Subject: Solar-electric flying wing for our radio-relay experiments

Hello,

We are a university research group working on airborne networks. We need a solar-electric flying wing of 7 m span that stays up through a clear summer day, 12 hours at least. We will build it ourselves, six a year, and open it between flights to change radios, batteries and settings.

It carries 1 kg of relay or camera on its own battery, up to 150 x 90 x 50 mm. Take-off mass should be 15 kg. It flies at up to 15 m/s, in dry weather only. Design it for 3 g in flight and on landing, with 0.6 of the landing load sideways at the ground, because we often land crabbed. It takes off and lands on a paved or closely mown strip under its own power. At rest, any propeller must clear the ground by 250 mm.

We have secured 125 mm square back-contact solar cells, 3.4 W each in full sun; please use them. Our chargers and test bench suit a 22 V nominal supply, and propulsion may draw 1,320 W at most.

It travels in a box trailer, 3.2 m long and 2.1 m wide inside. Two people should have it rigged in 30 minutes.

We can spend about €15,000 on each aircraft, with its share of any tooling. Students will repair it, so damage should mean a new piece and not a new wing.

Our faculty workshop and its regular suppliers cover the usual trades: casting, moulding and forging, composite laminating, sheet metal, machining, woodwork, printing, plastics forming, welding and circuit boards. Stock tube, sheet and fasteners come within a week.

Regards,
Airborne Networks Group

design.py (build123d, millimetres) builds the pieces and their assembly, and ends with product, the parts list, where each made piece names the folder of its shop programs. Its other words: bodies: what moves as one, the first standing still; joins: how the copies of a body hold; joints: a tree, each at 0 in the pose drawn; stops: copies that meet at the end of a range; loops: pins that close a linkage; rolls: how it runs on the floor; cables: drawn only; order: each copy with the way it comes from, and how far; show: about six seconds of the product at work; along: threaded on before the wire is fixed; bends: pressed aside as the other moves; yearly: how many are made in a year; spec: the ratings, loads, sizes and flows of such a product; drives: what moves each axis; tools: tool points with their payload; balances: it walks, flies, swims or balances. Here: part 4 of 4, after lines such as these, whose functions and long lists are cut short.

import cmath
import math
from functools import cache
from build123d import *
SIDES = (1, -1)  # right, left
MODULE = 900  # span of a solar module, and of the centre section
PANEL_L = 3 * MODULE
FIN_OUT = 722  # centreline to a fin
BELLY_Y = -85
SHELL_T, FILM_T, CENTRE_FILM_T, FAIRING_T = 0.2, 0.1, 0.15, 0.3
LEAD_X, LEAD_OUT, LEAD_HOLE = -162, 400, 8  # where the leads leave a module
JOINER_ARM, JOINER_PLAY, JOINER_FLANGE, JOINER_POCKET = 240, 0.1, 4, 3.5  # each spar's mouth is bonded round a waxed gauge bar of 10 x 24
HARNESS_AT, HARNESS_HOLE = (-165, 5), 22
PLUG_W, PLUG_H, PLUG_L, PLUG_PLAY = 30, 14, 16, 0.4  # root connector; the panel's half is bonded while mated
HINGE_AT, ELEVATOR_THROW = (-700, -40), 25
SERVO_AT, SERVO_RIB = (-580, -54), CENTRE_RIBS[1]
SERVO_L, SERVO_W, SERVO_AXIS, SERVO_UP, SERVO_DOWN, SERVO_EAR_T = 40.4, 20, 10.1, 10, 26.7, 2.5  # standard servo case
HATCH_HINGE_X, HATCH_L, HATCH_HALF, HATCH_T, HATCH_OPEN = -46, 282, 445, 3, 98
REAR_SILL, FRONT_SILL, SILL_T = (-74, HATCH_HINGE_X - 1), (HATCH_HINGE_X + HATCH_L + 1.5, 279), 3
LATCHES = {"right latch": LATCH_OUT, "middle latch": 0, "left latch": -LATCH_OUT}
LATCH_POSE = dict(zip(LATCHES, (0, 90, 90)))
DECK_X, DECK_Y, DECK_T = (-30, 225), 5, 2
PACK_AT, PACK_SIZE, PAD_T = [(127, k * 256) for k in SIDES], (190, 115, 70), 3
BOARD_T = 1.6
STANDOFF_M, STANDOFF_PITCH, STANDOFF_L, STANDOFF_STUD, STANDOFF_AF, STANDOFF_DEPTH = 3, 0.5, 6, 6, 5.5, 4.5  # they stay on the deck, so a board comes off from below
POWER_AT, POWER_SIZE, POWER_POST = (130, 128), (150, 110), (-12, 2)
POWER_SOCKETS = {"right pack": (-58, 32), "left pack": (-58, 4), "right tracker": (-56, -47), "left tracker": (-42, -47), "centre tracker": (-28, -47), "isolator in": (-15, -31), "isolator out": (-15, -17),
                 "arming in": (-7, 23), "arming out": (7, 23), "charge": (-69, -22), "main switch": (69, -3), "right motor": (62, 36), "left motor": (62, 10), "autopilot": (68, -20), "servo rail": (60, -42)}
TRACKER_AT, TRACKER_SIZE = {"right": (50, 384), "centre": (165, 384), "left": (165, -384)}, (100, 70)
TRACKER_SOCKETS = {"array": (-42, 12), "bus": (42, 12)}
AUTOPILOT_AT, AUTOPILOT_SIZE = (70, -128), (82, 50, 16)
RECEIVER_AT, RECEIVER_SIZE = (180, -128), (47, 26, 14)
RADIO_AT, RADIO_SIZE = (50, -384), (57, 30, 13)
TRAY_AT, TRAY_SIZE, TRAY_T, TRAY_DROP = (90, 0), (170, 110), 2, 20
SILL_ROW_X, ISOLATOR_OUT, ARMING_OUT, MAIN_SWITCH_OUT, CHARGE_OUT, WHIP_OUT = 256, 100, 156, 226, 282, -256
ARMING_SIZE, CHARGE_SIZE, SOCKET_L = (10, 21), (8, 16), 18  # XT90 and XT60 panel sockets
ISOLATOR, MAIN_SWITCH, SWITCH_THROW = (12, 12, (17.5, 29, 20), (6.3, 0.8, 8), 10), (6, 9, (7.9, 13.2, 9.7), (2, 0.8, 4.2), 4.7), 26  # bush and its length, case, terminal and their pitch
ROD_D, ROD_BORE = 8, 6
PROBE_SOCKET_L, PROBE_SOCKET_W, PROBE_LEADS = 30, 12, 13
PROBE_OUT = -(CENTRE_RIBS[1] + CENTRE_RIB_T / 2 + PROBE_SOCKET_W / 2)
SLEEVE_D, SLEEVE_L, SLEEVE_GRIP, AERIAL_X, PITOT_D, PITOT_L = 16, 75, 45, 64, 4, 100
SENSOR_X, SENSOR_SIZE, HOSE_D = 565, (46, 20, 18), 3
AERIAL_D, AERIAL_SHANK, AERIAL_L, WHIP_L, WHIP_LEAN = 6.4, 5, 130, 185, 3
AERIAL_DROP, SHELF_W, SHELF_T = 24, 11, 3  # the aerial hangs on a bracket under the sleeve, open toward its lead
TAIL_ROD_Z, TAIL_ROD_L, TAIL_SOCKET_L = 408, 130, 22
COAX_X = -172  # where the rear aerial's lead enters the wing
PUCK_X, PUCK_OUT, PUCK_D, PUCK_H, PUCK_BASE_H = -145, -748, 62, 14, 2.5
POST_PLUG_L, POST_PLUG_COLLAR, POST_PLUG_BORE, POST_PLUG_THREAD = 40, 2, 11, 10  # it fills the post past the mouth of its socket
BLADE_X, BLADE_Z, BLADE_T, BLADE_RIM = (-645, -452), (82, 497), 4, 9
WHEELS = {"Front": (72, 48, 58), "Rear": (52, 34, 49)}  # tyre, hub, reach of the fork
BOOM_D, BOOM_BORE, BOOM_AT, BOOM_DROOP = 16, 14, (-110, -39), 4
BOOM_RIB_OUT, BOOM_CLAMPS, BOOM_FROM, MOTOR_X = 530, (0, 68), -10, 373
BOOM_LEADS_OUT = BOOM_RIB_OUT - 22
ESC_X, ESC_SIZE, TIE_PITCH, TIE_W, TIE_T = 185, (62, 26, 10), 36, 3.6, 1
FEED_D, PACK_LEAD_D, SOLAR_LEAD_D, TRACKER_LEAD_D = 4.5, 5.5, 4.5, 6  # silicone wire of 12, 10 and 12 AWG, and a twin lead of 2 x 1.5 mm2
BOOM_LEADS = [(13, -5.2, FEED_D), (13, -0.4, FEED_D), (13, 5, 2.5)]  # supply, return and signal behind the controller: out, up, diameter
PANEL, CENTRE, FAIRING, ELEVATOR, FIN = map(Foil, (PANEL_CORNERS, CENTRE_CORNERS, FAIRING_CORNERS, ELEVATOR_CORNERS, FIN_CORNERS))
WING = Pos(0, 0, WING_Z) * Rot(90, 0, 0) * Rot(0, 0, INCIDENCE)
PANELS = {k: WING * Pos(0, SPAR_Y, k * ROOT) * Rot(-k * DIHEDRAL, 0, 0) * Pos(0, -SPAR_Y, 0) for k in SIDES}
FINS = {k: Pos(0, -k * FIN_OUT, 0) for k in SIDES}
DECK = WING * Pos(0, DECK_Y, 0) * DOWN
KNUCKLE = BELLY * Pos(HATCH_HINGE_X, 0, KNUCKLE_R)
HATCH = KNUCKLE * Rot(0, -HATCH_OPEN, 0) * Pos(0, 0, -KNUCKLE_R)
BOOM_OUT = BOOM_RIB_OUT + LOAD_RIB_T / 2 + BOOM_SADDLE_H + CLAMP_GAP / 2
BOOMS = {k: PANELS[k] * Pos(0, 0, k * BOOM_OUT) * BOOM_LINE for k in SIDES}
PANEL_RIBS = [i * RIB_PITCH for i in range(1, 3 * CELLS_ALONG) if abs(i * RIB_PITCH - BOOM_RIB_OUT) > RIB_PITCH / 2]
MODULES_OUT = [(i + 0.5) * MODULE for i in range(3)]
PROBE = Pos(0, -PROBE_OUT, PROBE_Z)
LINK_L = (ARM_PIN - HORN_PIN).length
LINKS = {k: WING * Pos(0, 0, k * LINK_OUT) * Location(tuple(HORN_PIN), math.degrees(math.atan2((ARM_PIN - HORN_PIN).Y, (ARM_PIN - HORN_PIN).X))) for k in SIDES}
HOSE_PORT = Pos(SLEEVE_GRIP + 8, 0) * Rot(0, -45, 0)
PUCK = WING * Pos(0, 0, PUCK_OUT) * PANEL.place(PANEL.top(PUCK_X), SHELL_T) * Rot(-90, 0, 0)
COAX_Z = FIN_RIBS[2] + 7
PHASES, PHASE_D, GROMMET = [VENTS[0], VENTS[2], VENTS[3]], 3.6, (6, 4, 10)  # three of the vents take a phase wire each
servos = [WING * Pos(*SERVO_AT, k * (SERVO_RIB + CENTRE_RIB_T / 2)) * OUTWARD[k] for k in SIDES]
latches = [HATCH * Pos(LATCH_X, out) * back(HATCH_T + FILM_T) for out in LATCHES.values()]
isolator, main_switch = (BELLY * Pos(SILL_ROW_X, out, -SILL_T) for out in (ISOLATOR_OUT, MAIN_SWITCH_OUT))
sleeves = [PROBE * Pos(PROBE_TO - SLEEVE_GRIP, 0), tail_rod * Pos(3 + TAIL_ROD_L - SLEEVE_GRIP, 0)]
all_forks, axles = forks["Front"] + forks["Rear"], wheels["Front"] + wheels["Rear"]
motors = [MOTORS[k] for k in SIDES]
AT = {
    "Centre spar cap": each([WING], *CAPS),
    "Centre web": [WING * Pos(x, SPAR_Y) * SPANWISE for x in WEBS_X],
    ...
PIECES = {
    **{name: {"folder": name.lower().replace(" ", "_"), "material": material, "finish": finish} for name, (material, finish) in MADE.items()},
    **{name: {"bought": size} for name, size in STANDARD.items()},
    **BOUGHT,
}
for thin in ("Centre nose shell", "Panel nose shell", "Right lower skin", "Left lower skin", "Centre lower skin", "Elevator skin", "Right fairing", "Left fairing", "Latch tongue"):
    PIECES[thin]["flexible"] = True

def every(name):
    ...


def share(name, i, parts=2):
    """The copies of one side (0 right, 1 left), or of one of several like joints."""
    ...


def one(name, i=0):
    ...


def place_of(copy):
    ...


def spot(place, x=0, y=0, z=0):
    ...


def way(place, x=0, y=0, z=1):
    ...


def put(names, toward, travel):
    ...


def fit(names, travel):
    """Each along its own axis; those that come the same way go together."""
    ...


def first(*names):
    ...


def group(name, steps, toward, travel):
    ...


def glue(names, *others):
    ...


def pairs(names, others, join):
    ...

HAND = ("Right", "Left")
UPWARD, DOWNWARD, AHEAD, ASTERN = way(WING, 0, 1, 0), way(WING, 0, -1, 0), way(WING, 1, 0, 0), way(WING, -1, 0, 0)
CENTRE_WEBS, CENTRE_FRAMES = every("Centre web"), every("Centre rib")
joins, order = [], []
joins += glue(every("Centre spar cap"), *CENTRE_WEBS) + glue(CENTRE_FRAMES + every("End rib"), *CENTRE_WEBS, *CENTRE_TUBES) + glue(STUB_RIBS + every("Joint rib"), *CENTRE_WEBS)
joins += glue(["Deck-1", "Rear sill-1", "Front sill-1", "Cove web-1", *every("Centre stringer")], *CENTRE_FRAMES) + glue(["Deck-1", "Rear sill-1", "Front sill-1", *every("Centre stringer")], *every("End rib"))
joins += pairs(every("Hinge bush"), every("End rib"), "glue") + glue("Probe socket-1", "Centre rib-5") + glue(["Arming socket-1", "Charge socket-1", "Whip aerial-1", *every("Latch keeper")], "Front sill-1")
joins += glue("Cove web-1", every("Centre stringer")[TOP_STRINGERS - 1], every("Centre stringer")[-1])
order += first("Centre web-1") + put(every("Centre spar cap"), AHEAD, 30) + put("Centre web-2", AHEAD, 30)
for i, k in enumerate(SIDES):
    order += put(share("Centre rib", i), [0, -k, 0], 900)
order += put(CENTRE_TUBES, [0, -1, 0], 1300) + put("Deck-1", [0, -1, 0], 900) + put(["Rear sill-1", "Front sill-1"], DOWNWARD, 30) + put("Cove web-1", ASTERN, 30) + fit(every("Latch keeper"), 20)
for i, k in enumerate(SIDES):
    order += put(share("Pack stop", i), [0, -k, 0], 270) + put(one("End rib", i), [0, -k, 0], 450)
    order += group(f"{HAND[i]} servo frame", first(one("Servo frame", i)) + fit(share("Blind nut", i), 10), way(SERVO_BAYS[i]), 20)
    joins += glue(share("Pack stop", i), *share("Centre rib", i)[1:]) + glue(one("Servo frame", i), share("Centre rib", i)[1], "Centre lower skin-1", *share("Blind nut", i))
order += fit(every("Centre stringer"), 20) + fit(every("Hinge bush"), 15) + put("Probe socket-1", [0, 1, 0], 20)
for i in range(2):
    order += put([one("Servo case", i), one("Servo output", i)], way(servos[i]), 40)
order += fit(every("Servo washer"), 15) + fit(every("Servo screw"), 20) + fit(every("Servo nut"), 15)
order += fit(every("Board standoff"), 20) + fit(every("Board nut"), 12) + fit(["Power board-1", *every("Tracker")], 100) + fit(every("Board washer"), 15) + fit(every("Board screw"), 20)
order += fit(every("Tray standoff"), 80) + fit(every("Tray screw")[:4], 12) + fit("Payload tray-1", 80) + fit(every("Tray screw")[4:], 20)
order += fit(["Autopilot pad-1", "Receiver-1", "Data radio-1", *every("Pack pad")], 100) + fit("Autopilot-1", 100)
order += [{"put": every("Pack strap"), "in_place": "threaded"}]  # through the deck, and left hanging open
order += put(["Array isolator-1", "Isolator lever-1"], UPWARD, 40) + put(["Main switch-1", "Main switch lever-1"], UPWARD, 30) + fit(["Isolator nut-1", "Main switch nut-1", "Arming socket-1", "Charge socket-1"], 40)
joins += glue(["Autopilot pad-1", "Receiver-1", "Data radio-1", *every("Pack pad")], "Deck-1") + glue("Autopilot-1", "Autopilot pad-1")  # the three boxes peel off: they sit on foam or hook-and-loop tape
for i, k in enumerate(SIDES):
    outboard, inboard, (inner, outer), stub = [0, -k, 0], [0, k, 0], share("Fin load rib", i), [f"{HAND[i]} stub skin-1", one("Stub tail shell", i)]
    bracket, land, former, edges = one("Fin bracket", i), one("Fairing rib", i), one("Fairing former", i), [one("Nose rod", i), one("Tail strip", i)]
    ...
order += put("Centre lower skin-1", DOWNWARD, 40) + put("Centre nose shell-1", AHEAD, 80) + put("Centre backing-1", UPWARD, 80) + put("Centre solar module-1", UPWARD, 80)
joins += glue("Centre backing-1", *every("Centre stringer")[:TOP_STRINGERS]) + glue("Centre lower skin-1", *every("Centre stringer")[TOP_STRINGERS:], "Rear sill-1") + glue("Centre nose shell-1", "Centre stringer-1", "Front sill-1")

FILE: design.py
order += fit("Puck base-1", 20) + fit("Positioning puck-1", 20) + fit(every("Servo cover"), 30) + fit(every("Cover screw"), 15)
joins += glue(["Centre lower skin-1", "Centre nose shell-1", "Centre backing-1"], *CENTRE_FRAMES, *every("End rib")) + glue("Centre solar module-1", "Centre backing-1") + glue("Puck base-1", "Left stub skin-1", "Positioning puck-1")

# Elevator and its pushrods
elevator_ribs = every("Elevator rib") + every("Elevator end rib")
steps = first("Elevator spar-1")
for i, k in enumerate(SIDES):
    steps += put(share("Elevator rib", i) + share("Elevator end rib", i), [0, -k, 0], 450)
steps += fit(every("Hinge plug"), 30) + put("Edge strip-1", ASTERN, 20) + fit("Elevator stringer-1", 20) + put("Elevator skin-1", [0, -1, 0], 900)
steps += put(every("Horn"), DOWNWARD, 40) + put("Elevator backing-1", UPWARD, 30) + put("Elevator solar module-1", UPWARD, 30)
order += group("elevator", steps, ASTERN, 80) + fit(every("Hinge pin"), 25)
joins += glue(elevator_ribs, "Elevator spar-1", "Elevator stringer-1") + glue([*elevator_ribs, "Edge strip-1", "Elevator stringer-1"], "Elevator skin-1", "Elevator backing-1") + glue(every("Hinge plug"), "Elevator spar-1")
joins += glue("Elevator solar module-1", "Elevator backing-1") + pairs(every("Horn"), ["Elevator rib-2", "Elevator rib-5"], "glue")
for i in range(2):
    steps = first(one("Pushrod", i))
    for name, jam in zip(share("Clevis", i), share("Clevis nut", i)):
        steps += put(jam, way(place_of(name), -1, 0, 0), 15) + put(name, way(place_of(name), -1, 0, 0), 15)
    order += group(f"{HAND[i]} pushrod", steps, DOWNWARD, 25) + fit(share("Clevis pin", i), 12) + fit(share("Clevis pin nut", i), 6)

# Fins and gear: each fin is built on its two posts as they stand bolted in the bracket, and comes off again as one
for i, k in enumerate(SIDES):
    posts, ribs, blade, brace = [one("Front post", i), one("Rear post", i)], share("Fin rib", i), one("Blade frame", i), one("Fin brace", i)
    tail, webs = one("Fin tail web", i), [one("Lower fin web", i), one("Upper fin web", i)]
    for post, plug in zip(posts, share("Post plug", i)):
        order += group(f"{post} with its plug", first(post) + fit(plug, POST_PLUG_L + 10), [0, 0, -1], 80)
    order += fit(share("Bracket bolt", i), 40) + put(ribs, [0, 0, -1], 400) + put(webs, [0, 1, 0], 30) + put(brace, [0, 1, 0], 30) + put(tail, [-1, 0, 0], 20) + put(one("Fin skin", i), [0, 0, -1], 450)
    order += put(blade, [-1, 0, 0], 80) + put(share("Blade skin", i)[0], [0, -1, 0], 20) + put(share("Blade skin", i)[1], [0, 1, 0], 20) + put(share("Gear saddle", i), [0, 0, -1], 40)
    order += put(one("Gear tube", i), [0, 0, -1], 30) + put(share("Gear cap", i), [0, 0, -1], 30) + fit(share("Gear screw", i), 30)
    joins += glue(ribs, *posts, tail, one("Fin skin", i)) + glue(webs[0], *ribs[:2]) + glue(webs[1], *ribs[1:]) + glue(blade, tail, *webs, *share("Blade skin", i)) + glue(brace, webs[1], posts[1], *ribs[1:]) + glue(tail, one("Fin skin", i))
    joins += pairs(posts, share("Post plug", i), "glue") + pairs(posts, share("Gear saddle", i), "glue") + [[one("Gear tube", i), name, "clamp"] for name in share("Gear saddle", i) + share("Gear cap", i)]
order += fit(every("Tube plug"), 40)
WHEEL_NAMES = [(f"{HAND[i].lower()} {wheel.lower()} wheel", wheel, i) for wheel in WHEELS for i in range(2)]
for n, (name, wheel, i) in enumerate(WHEEL_NAMES):
    along = way(all_forks[n], 1, 0, 0)
    steps = first(one(f"{wheel} hub", i), one(f"{wheel} tyre", i)) + fit(one("Bearing spacer", n), 20)
    for inner, outer in zip(share("Bearing inner ring", n, 4), share("Bearing outer ring", n, 4)):
        steps += fit([inner, outer], 15)
    order += put(share(f"{wheel} cheek", i), along, 30) + fit(share("Fork screw", n, 4), 20) + group(name, steps, along, 70) + put(share("Axle spacer", n, 4), along, 50)
    order += fit(share("Axle washer", n, 4), 15) + fit(one("Axle bolt", n), 40) + fit(one("Axle nut", n), 15)
    joins += glue(one("Tube plug", n), one("Gear tube", i)) + [[ring, one(f"{wheel} hub", i), "press"] for ring in share("Bearing outer ring", n, 4)]

# Batteries, hatch, probe and aerials
order += fit(every("Battery pack"), 100) + put(every("Trim block"), DOWNWARD, 80)
for i in range(2):
    joins += [[strap, other, "tie"] for strap in share("Pack strap", i) for other in (one("Battery pack", i), "Deck-1")]
    joins += glue(one("Trim block", i), share("Pack stop", i)[1])  # it sits on hook-and-loop tape
order += put(every("Sill hinge leaf") + every("Hatch hinge leaf"), DOWNWARD, 30)
steps = first("Hatch frame-1") + put("Hatch skin-1", way(HATCH, 0, 0, -1), 20) + put("Hatch skin-2", way(HATCH), 20)
steps += fit(every("Latch plate"), 15) + put(every("Latch ring"), way(HATCH), 10) + put(every("Latch knob"), way(HATCH), 20)
steps += fit(every("Latch tongue"), 10) + fit(every("Latch washer"), 10) + fit(every("Latch screw"), 30) + fit(every("Latch nut"), 15)
order += group("hatch", steps, way(HATCH, 1, 0, -1), 30)
joins += glue(every("Sill hinge leaf"), "Rear sill-1") + glue(every("Hatch hinge leaf") + every("Hatch skin") + every("Latch plate"), "Hatch frame-1")
order += fit("Probe rod-1", 60) + put("Airspeed sensor-1", [0, 0, 1], 20) + put("Sleeve-1", [1, 0, 0], 60) + fit("Pitot tube-1", 40)
order += put("Tail socket-1", [-1, 0, 0], 30) + fit("Tail rod-1", 30) + put("Sleeve-2", [-1, 0, 0], 60) + fit([*every("Rod aerial"), "Whip aerial-1"], 20)
order += [{"put": every("Probe tie"), "in_place": "tied"}]
joins += glue("Probe rod-1", "Probe socket-1", "Airspeed sensor-1", "Sleeve-1") + glue("Pitot tube-1", "Sleeve-1") + glue("Tail socket-1", "Blade frame-1", "Tail rod-1") + glue("Tail rod-1", "Sleeve-2")
joins += pairs(every("Rod aerial"), every("Sleeve"), "glue") + [[tie, "Probe rod-1", "tie"] for tie in every("Probe tie")]  # only each aerial's bulkhead is bonded, and its whip unscrews

# Panels, each with its boom and propeller. At the first rigging, pin and plug are in their sockets, and are bonded into the panel as it slides home
for i, k in enumerate(SIDES):
    panel = PANELS[k]
    outboard, above, below = way(panel, 0, 0, k), way(panel, 0, 1, 0), way(panel, 0, -1, 0)
    caps, webs, rear, torque_tube = share("Panel spar cap", i), share("Root web", i) + share("Outer web", i), one("Panel rear spar", i), one("Panel torque tube", i)
    ribs, lower, backing = share("Panel rib", i) + [one(f"{kind} rib", i) for kind in ("Boom", "Root", "Tip")], f"{HAND[i]} lower skin-1", one("Panel backing", i)
    steps = first(webs[0]) + put(caps, AHEAD, 30) + put(webs[2], ASTERN, 30) + put(webs[4], ASTERN, 30) + put(share("Splice block", i), AHEAD, 30)
    for web in webs[1::2]:
        steps += put(web, AHEAD, 30)
    steps += put(ribs, outboard, PANEL_L + 20) + put([rear, torque_tube], outboard, PANEL_L + 20) + fit(share("Panel stringer", i), 20)
    steps += put(one("Panel nose shell", i), AHEAD, 40) + put(one("Panel tail shell", i), ASTERN, 80) + put(lower, below, 60)
    steps += put(backing, above, 40) + put(share("Panel solar module", i), above, 40) + put(one("Tip cap", i), outboard, 20)
    joins += glue(webs, *caps) + glue(ribs, rear, torque_tube, one("Panel nose shell", i), one("Panel tail shell", i), lower, backing) + glue(share("Panel stringer", i), *ribs)
    brow, ridge, rump, chin, heel = share("Panel stringer", i)
    joins += glue(one("Panel nose shell", i), brow, chin) + glue(lower, chin, heel) + glue(one("Panel tail shell", i), rump, heel) + glue(backing, brow, ridge, rump, *share("Panel solar module", i))
    joins += [[rib, web, "glue"] for rib, out in zip(ribs, [*PANEL_RIBS, BOOM_RIB_OUT, 1, PANEL_L - 1]) for web in webs[2 * int(out // MODULE):][:2]] + glue(one("Joiner", i), *every("Centre spar cap"))
    joins += [[block, web, "glue"] for n, block in enumerate(share("Splice block", i)) for web in webs[2 * n:][:4]]
    joins += glue(one("Tip cap", i), one("Tip rib", i)) + glue(one("Incidence pin", i), rear) + glue(one("Root plug", i), one("Root rib", i))
    order += put(one("Joiner", i), [0, -k, 0], JOINER_ARM + 20) + fit([one("Incidence pin", i), one("Root plug", i)], 40) + fit(one("Pin screw", i), 30) + group(f"{HAND[i]} panel", steps, outboard, JOINER_ARM + 40)
    order += fit(one("Wing buffer", i), 15) + fit(share("Wing washer", i), 15) + fit(one("Wing bolt", i), 35) + fit(one("Wing nut", i), 15)
    boom, clamps = one("Boom", i), share("Boom saddle", i) + share("Boom cap", i)
    steps = first(boom) + fit(one("Motor mount", i), 40) + fit([one(f"Motor {part}", i) for part in ("base", "windings", "bell")], 20) + fit(share("Motor screw", i) + share("Wire grommet", i), 15)
    steps += fit(one("Motor controller", i), 20) + [{"put": [*share("Controller tie", i), one("Lead tie", i)], "in_place": "tied"}]
    order += put(clamps[:2], outboard, 20) + fit(share("Boom washer", i), 15) + fit(share("Boom saddle screw", i), 15)
    order += group(f"{HAND[i]} boom", steps, outboard, 30) + put(clamps[2:], outboard, 20) + fit(share("Boom cap screw", i), 25)
    order += fit(f"{HAND[i]} propeller-1", 40) + fit(one("Propeller washer", i), 25) + fit(one("Propeller nut", i), 25)
    joins += glue(one("Motor mount", i), boom) + [[name, one("Motor mount", i), "press"] for name in share("Wire grommet", i)] + [[boom, name, "clamp"] for name in clamps]
    joins += [[tie, other, "tie"] for tie in share("Controller tie", i) for other in (boom, one("Motor controller", i))] + [[one("Lead tie", i), boom, "tie"]]

# The arming plug goes in last of all: until then the motors are dead
order += fit("Arming plug-1", 20)
joins += [["Arming plug-1", "Arming socket-1", "press"]]  # its sprung contacts hold it, and it pulls out by hand

ELEVATOR_PIECES = ("Elevator spar", "Elevator rib", "Elevator end rib", "Elevator stringer", "Edge strip", "Elevator skin", "Elevator backing", "Elevator solar module", "Horn", "Hinge plug", "Hinge pin")
bodies = {
    "frame": CENTRE_WEBS,
    "elevator": [copy for name in ELEVATOR_PIECES for copy in every(name)],
    "hatch": ["Hatch frame-1", *every("Hatch skin"), *every("Hatch hinge leaf"), *every("Latch plate"), *every("Latch ring")],
    "isolator lever": ["Isolator lever-1"],
    "main switch lever": ["Main switch lever-1"],
}
locked, unlocked = ({name: end - pose for name, pose in LATCH_POSE.items()} for end in (0, 90))
hinge = lambda name, on, place, axis, **more: {"name": name, "type": "hinge", "on": on, "moves": name, "at": spot(place), "axis": axis, **more}
joints = [
    hinge("elevator", "frame", WING * Pos(*HINGE_AT), [0, 1, 0], range=[-ELEVATOR_THROW, ELEVATOR_THROW]),
    hinge("hatch", "frame", KNUCKLE, way(KNUCKLE, 0, 1, 0), range=[HATCH_OPEN - 180, HATCH_OPEN], holds_by="hand", after=unlocked),
    hinge("isolator lever", "frame", AT["Isolator lever"][0], way(isolator, 1, 0, 0), range=[0, SWITCH_THROW], holds_by=["Array isolator-1", "Isolator lever-1"]),
    hinge("main switch lever", "frame", AT["Main switch lever"][0], way(main_switch, 1, 0, 0), range=[0, SWITCH_THROW], holds_by=["Main switch-1", "Main switch lever-1"]),
]
stops = [{"joint": "hatch", "at": HATCH_OPEN, "between": ["Hatch skin-1", "Centre rib-1"]}]
for i, name in enumerate(LATCHES):
    bodies[name] = [one(f"Latch {part}", i) for part in ("knob", "screw", "washer", "tongue", "nut")]
    joints.append(hinge(name, "hatch", latches[i], way(HATCH), range=[locked[name], unlocked[name]], holds_by=[one("Latch ring", i), one("Latch knob", i)]))
    stops += [{"joint": name, "at": end, "between": [one("Latch tongue", i), one("Latch plate", i)]} for end in (locked[name], unlocked[name])]
loops, drives = [], []
for i, k in enumerate(SIDES):
    side = HAND[i].lower()
    bodies[f"{side} propeller"] = [one("Motor bell", i), f"{HAND[i]} propeller-1", one("Propeller washer", i), one("Propeller nut", i)]
    bodies[f"{side} servo"] = [one("Servo output", i)]
    bodies[f"{side} pushrod"] = [one("Pushrod", i), *share("Clevis", i), *share("Clevis nut", i), *share("Clevis pin", i), *share("Clevis pin nut", i)]
    joints += [
        hinge(f"{side} propeller", "frame", motors[i], way(motors[i], 0, 0, k)),
        hinge(f"{side} servo", "frame", servos[i], [0, 1, 0]),
        hinge(f"{side} pushrod", f"{side} servo", LINKS[k] * Pos(LINK_L, 0), [0, 1, 0]),
    ]
    loops.append({"between": [f"{side} pushrod", "elevator"], "at": spot(LINKS[k]), "axis": [0, 1, 0]})
    drives.append({"joint": f"{side} propeller", "by": [one("Motor base", i), one("Motor bell", i)], "rated": 0.6, "peak": 0.89, "speed": 33000, "brake": False})
drives.append({"joint": "elevator", "by": ["Servo case-1", "Servo output-1"], "rated": 1.2, "peak": 3.3, "speed": 290, "brake": False})
for n, (name, wheel, i) in enumerate(WHEEL_NAMES):
    bodies[name] = [one(f"{wheel} hub", i), one(f"{wheel} tyre", i), *share("Bearing outer ring", n, 4)]
    joints.append(hinge(name, "frame", axles[n], [0, 1, 0]))


def lead(d, finish, *corners, on_elevator=0):
    """A cable through corners, each rounded to four diameters. The first on_elevator of them move with the elevator."""
    corners = [Vector(corner) for corner in corners]
    ways = [(b - a).normalized() for a, b in zip(corners, corners[1:])]
    points = [(0, corners[0], ways[0])]
    for i, (before, after) in enumerate(zip(ways, ways[1:]), 1):
        reach = max(4 * d * math.tan(math.radians(before.get_angle(after)) / 2), d)
        points += [(i, corners[i] - before * reach, before), (i, corners[i] + after * reach, after)]
    points.append((len(ways), corners[-1], ways[-1]))
    return {"d": d, "finish": finish, "through": [["elevator" if i < on_elevator else "frame", [round(v, 2) for v in at], [round(v, 4) for v in toward]] for i, at, toward in points]}


def within(place, *corners):
    return [spot(place, *corner) for corner in corners]


def inside(*corners):
    return within(WING, *corners)


def plugged(board, socket, level, shift=(0, 0)):
    """Out of a socket on a board, and down to the level at which the cable runs."""
    x, z = (a + b + c for a, b, c in zip(board, socket, shift))
    return inside((x, DECK_Y - STANDOFF_L - BOARD_T - 0.5, z), (x, level, z))


def power(socket, level, shift=(0, 0)):
    return plugged(POWER_AT, POWER_SOCKETS[socket], level, shift)


def tracker(name, socket, level, shift=(0, 0)):
    return plugged(TRACKER_AT[name], TRACKER_SOCKETS[socket], level, shift)


def to_root(k, x, y, level, turn_out):
    """Through the end rib, the fairing and the fin ribs to the back of the wing socket."""
    return inside((x, level, k * turn_out), (x, y, k * (FIN_OUT - 60)), (x, y, k * (FIN_OUT + 40))) + within(PANELS[k], (x, y, -k * (PLUG_L + 25)), (x, y, -k * PLUG_L))


def to_autopilot(end, z, level):
    """Up into the sockets in its front (1) or rear (-1) face."""
    x, y = AUTOPILOT_AT[0] + end * AUTOPILOT_SIZE[0] / 2, DECK_Y - PAD_T - AUTOPILOT_SIZE[2] / 2
    return inside((x + end * 42, level, z), (x + end * 16, y, z), (x, y, z))


def under_cells(place, foil, x, z, level):
    return within(place, (*foil.at(foil.top(x), FILM_T), z), (x, level, z))


# Electrics
#   Array      three strings of 63, 70 and 63 cells (left, centre with elevator, right): 36 to 41 V (54 V open and cold), 5.9 A each, to the three trackers
#   Bus        18 to 25.2 V from two fused packs of 35 Ah, 60 A each, on 10 AWG. They are plugged in within 0.2 V of each other, and then charged together through the charge socket and its 15 A fuse
#   Solar      each tracker feeds the bus through an ideal diode, its lead, a 15 A fuse at the power board, the array isolator and a 40 A fuse: 32 A at most. A comparator stops it at 26 V, and a suppressor backs that
#   Motors     bus, arming plug on 10 AWG, a 40 A fuse and a shunt each, two wires of 12 AWG, wing connector, 40 A controller, three phases: 26 A peak each, the limit set in the controller. Pulling the arming plug stops both; so does the radio's throttle cut
#   Main switch  its closed contact shuts both converters down, so a broken lead leaves them on
#   6.8 V 3 A  converter on the power board, to the autopilot's servo rail and the two elevator servos, 1.5 A each at stall
#   5 V 3 A    converter on the power board, to the autopilot, and from it to receiver, data radio, positioning puck and airspeed sensor, 1.5 A in all
#   Signals    the autopilot drives both controllers and both servos, and reads the bus voltage and both motor currents through its supply lead
#   Aerials    the whip serves the receiver; the two dipoles serve the data radio
# The harness goes in before the skins and is laced to each rib that it passes; the lacing, and the plugs at the packs, servos, controllers and the right fin, are not drawn
SERVO_CORE_D, SERVO_CORE_PITCH = 1.3, 2.54  # three-pin servo plug
RED, DARK, GREY, COAX = "red plastic", "black rubber", "grey plastic", "#3a2f28 plastic"
PACK_REAR, PACK_LANE, FEED_LANE, FRONT_LANE, XT60_PIN = PACK_AT[0][0] - PACK_SIZE[0] / 2, -14, -26, 245, 3.6
cables = []
for k, side in zip(SIDES, ("right", "left")):
    pack, feed = (POWER_AT[1] + POWER_SOCKETS[f"{side} {what}"][1] for what in ("pack", "motor"))
    panel, boom, drop = PANELS[k], BOOMS[k], k * BOOM_LEADS_OUT
    esc_rear, esc_front, esc_out = ESC_X - ESC_SIZE[0] / 2, ESC_X + ESC_SIZE[0] / 2, k * (BOOM_D + ESC_SIZE[2]) / 2
    for pole, finish, level in ((-1, DARK, -49), (1, RED, -56)):
        cables.append(lead(PACK_LEAD_D, finish, *power(f"{side} pack", level, (pole * XT60_PIN, 0)), *inside((PACK_LANE, level, pack), (PACK_LANE, level, k * 250), (PACK_REAR, level, k * 250))))
    for pole, finish, (_, lane, _) in ((1, RED, BOOM_LEADS[1]), (-1, DARK, BOOM_LEADS[0])):
        level, y, down, under = (middle + 2.5 * pole for middle in (-64.5, HARNESS_AT[1], BOOM_LEADS_OUT, -44.5))
        cables += [
            lead(FEED_D, finish, *power(f"{side} motor", level, (-pole * XT60_PIN, 0)), *inside((FEED_LANE, level, feed), (FEED_LANE, level, k * 420)), *to_root(k, -175, y, level, 420)),
            lead(FEED_D, finish, *within(panel, (-175, y, k * PLUG_L), (-175, y, k * 100), (-169, y, k * down), (-169, under, k * down), (-169, under, k * (BOOM_OUT + 23))),
                 *within(boom, (95, lane, k * 23), (esc_rear - 20, lane, esc_out), (esc_rear, lane, esc_out))),
        ]
    cables += [
        lead(4, DARK, *tracker(side, "array", -36), *to_root(k, -157, 3, -36, abs(TRACKER_AT[side][1] + TRACKER_SOCKETS["array"][1]))),
        lead(2.5, GREY, *to_autopilot(-1, -126 + 4 * k, -32)[::-1], *inside((-166, -43, -126 + 4 * k)), *to_root(k, -166, 2, -43, 400)),
        lead(2.5, GREY, *within(panel, (-166, 2, k * PLUG_L), (-166, 2, k * 60), (-160, -2, drop), (-160, -33, drop), (-160, -33, k * (BOOM_OUT + 19))), *within(boom, (95, 5, k * 19), (esc_rear - 20, 5, esc_out), (esc_rear, 5, esc_out))),
        lead(2.2, RED, *under_cells(panel, PANEL, LEAD_X, k * (MODULES_OUT[0] - LEAD_OUT), 9), *within(panel, (LEAD_X, 9, k * PLUG_L))),
        lead(2.2, DARK, *under_cells(panel, PANEL, LEAD_X, k * (MODULES_OUT[2] + LEAD_OUT), 9), *within(panel, (-152, 9, k * (PANEL_L - 100)), (-152, 9, k * PLUG_L))),
    ]
    for inner, outer in zip(MODULES_OUT, MODULES_OUT[1:]):
        cables.append(lead(2.2, RED, *under_cells(panel, PANEL, LEAD_X, k * (inner + LEAD_OUT), 18), *under_cells(panel, PANEL, LEAD_X, k * (outer - LEAD_OUT), 18)[::-1]))
    for (y, out), lane, finish in zip(PHASES, (8, 0, -8), (RED, "yellow plastic", DARK)):
        under = [(esc_front + 45, -13, k * 7), (esc_front + 70, -13, -k * 5)] * (out < 0)
        cables.append(lead(PHASE_D, finish, *within(boom, (esc_front, lane, esc_out), (esc_front + 20, lane, esc_out), *under, (MOTOR_X - 50, y, k * out), (MOTOR_X + 7.5, y, k * out))))
    servo_front, servo_out = SERVO_AT[0] + SERVO_AXIS, k * (SERVO_RIB - 20)
    ribbon = inside((servo_front, SERVO_AT[1], servo_out), (-222, SERVO_AT[1], servo_out), (-196, SERVO_AT[1], -110 + 4 * k)) + to_autopilot(-1, -110 + 4 * k, -34)
    for core, finish in zip((-1, 0, 1), ("brown plastic", RED, "orange plastic")):  # return, supply, signal
        cables.append(lead(SERVO_CORE_D, finish, *[Vector(corner) + Vector(0, 0, core * SERVO_CORE_PITCH) for corner in ribbon]))
    tab, terminal = (SILL_ROW_X - 3, BELLY_Y + SILL_T + 25, ISOLATOR_OUT + 5 * k), (SILL_ROW_X, BELLY_Y + SOCKET_L, ARMING_OUT + 5 * k)
    cables += [
        lead(SOLAR_LEAD_D, RED, *power("isolator out" if k > 0 else "isolator in", tab[1]), *inside((220, *tab[1:]), tab)),
        lead(PACK_LEAD_D, RED, *power("arming in" if k > 0 else "arming out", -44 - 3.5 * (k + 1)), *inside((185, -44 - 3.5 * (k + 1), 151), (SILL_ROW_X, -42, terminal[2]), terminal)),
    ]

# The centre string runs on over the hinge to the elevator's cells, with a bight for its travel
TRACKER_LANE, RADIO_Y = POWER_AT[1] + POWER_SOCKETS["right tracker"][1], DECK_Y - RADIO_SIZE[2] / 2
over_hinge = lambda z: inside((*ELEVATOR.at(ELEVATOR.top(-745), FILM_T), z), (-745, -35, z), (-699, -31, z), (-685, -39.5, z), (-674, -39.5, z))
cables += [
    lead(2.2, RED, *under_cells(WING, CENTRE, LEAD_X, LEAD_OUT, 20), *inside((LEAD_X, -24, 358), (-100, -29, 360), (100, -29, 360)), *tracker("centre", "array", -29, (0, -2.5))[::-1]),
    lead(2.2, RED, *over_hinge(LEAD_OUT + 1.5), *inside((-650, -42, 428), (-620, -42, 425)), *under_cells(WING, CENTRE, -640, LEAD_OUT, -36)[::-1], on_elevator=5),
    lead(2.2, DARK, *over_hinge(LEAD_OUT - 1.5), *inside((-650, -42, 372), (-600, -42, 385), (-560, -40, 350), (100, -40, 350)), *tracker("centre", "array", -40, (0, 2.5))[::-1], on_elevator=5),
    lead(TRACKER_LEAD_D, RED, *tracker("right", "bus", -34.5), *inside((PACK_LANE, -34.5, 340), (PACK_LANE, -34.5, TRACKER_LANE)), *power("right tracker", -34.5)[::-1]),
    lead(TRACKER_LEAD_D, RED, *tracker("centre", "bus", -30), *inside((FRONT_LANE, -30, 350), (FRONT_LANE, -30, TRACKER_LANE)), *power("centre tracker", -30)[::-1]),
    lead(TRACKER_LEAD_D, RED, *tracker("left", "bus", -38), *inside((FRONT_LANE, -38, -340), (FRONT_LANE, -38, TRACKER_LANE)), *power("left tracker", -38)[::-1]),
    lead(TRACKER_LEAD_D, DARK, *power("charge", -38), *inside((100, -38, 118), (267, -38, 118), (267, -38, 240), (SILL_ROW_X, -38, CHARGE_OUT), (SILL_ROW_X, BELLY_Y + SOCKET_L, CHARGE_OUT))),
    lead(2.5, GREY, *power("main switch", -57), *inside((238, -57, POWER_AT[1] + POWER_SOCKETS["main switch"][1]), (238, -57, 205), (SILL_ROW_X, -57, MAIN_SWITCH_OUT), (SILL_ROW_X, BELLY_Y + SILL_T + 14, MAIN_SWITCH_OUT))),
    lead(3.5, GREY, *power("autopilot", -23), *inside((POWER_AT[0] + POWER_SOCKETS["autopilot"][0], -23, -110)), *to_autopilot(1, -110, -23)),
    lead(3.5, "orange plastic", *power("servo rail", -19), *inside((POWER_AT[0] + POWER_SOCKETS["servo rail"][0], -19, -118)), *to_autopilot(1, -118, -19)),
    lead(3.4, GREY, *inside((RECEIVER_AT[0] - RECEIVER_SIZE[0] / 2, -6, -132), (AUTOPILOT_AT[0] + AUTOPILOT_SIZE[0] / 2, -6, -132))),
    lead(3, GREY, *inside((RADIO_AT[0] - RADIO_SIZE[0] / 2, RADIO_Y, -376), (-13, RADIO_Y, -376), (-13, -14, -335)), *to_autopilot(-1, -146, -14)),
    lead(3, DARK, *within(PUCK, (0, 0, PUCK_BASE_H)), *inside((-148, 10, PUCK_OUT), (-148, 10, 60 - FIN_OUT), (-148, -24, -410), (-148, -24, -138)), *to_autopilot(-1, -138, -24)),
    lead(2, COAX, *inside((SILL_ROW_X, BELLY_Y + 5, WHIP_OUT), (SILL_ROW_X, -60, WHIP_OUT), (SILL_ROW_X, -60, -128), (SILL_ROW_X, -24, -128), (222, -2, -128), (RECEIVER_AT[0] + RECEIVER_SIZE[0] / 2, -2, -128))),
]

# Along the probe and the tail rod
beside = ROD_D / 2 + 1.3
from_aerial = [(AERIAL_X, 0, AERIAL_SHANK - AERIAL_DROP), (AERIAL_X, 0, -10), (-5, 0, -10)]
cables += [
    lead(HOSE_D, "clear", *within(sleeves[0] * HOSE_PORT, (0, 0, PITOT_D / 2), (0, 0, 17)), *within(sleeves[0], (0, 0, 11), (-30, 0, 8)), *within(PROBE, (SENSOR_X + SENSOR_SIZE[0] / 2, 0, 8))),
    lead(2.5, DARK, *within(PROBE, (SENSOR_X - SENSOR_SIZE[0] / 2, beside, 1.5), (380, beside, 1.5), (350, PROBE_LEADS, 1.5), (320, PROBE_LEADS, 1.5)), *inside((266, -52, PROBE_OUT - PROBE_LEADS), (266, -52, -146), (236, -20, -146)), *to_autopilot(1, -146, -20)),
    lead(2, COAX, *within(sleeves[0], *from_aerial, (-30, 0, -beside)), *within(PROBE, (400, 0, -beside), (350, PROBE_LEADS, -1.5), (320, PROBE_LEADS, -1.5)),
         *inside((268, -60, PROBE_OUT - PROBE_LEADS), (268, -60, -392), (236, -30, -392), (108, -30, -392), (92, RADIO_Y, -392), (RADIO_AT[0] + RADIO_SIZE[0] / 2, RADIO_Y, -392))),
    lead(2, COAX, *within(sleeves[1], *from_aerial),
         *within(FINS[1], (BLADE_X[0] - 30, 0, TAIL_ROD_Z - 11), (BLADE_X[0] - 5, 3.3, TAIL_ROD_Z - 11), (BLADE_X[0] + 30, 3.3, TAIL_ROD_Z - 11), (BLADE_X[1] - 40, 3.3, COAX_Z), (BLADE_X[1] + 2, 3.3, COAX_Z),
                 (BLADE_X[1] + 14, 0, COAX_Z), (-208, 0, COAX_Z)),
         *inside((COAX_X, -42, FIN_OUT), (COAX_X, -3, FIN_OUT), (COAX_X, -3, FIN_OUT - 30), (-190, -3, FIN_OUT - 70), (-190, -20, 420), (-190, -29, -350), (-8, -29, -392), (8, RADIO_Y, -392), (RADIO_AT[0] - RADIO_SIZE[0] / 2, RADIO_Y, -392))),
]

product = {
    "name": "Solar-electric flying wing, 7 m span",
    "yearly": 6,
    "pieces": PIECES,
    "bodies": bodies,
    "joins": joins,
    "joints": joints,
    "loops": loops,
    "stops": stops,
    "bends": [list(pair) for pair in zip(every("Latch tongue"), every("Latch keeper"))],
    "drives": drives,
    "tools": [{"on": "Payload tray-1", "at": spot(DECK, *TRAY_AT, TRAY_DROP + TRAY_T), "payload_kg": 1}],
    "balances": True,
    "rolls": {"along": [1, 0, 0], "wheels": [[name, one(f"{wheel} tyre", i)] for name, wheel, i in WHEEL_NAMES]},
    "cables": cables,
    "order": order,
    "show": [
        {"move": unlocked, "seconds": 0.4},
        {"move": {"hatch": HATCH_OPEN}, "seconds": 1},
        {"move": {**locked, "elevator": -ELEVATOR_THROW}, "seconds": 0.6},
        {"move": {"elevator": ELEVATOR_THROW, "right propeller": 360, "left propeller": 360}, "seconds": 1},
        {"move": {"elevator": 0, "right propeller": 1440, "left propeller": 1440, "roll": 300}, "seconds": 1.2, "steady": True},
        {"move": {"elevator": 12, "right propeller": 4320, "left propeller": 4320, "roll": 1500}, "seconds": 1.8, "steady": True},
    ],
    # Rated for 3 g in flight and on landing, with 0.6 of that sideways at the tyres, and for 15 m/s, in dry weather: air flows through the bay, from the chin to the cove
    # It cruises at 13 m/s and stalls at 10, and balances 35 to 45 behind the panels' leading edge
    # It has neither rudders nor ailerons: unequal thrust yaws it and the dihedral banks it, so the motors never idle below steering power in the air
    "spec": {"grams": 15000, "size": [None, 7070, None], "volts": 22, "watts": 1320,
             "loads": [{"on": "Payload tray-1", "newtons": 30, "way": DOWNWARD}, {"on": "Motor mount-1", "newtons": 33, "way": way(motors[0])}, {"joint": "elevator", "newton_metres": 2.4},
                       {"on": "Gear tube-1", "newtons": 265, "way": [0, 0, 1]}, {"on": "Gear tube-1", "newtons": 160, "way": [0, 1, 0]}]},
}
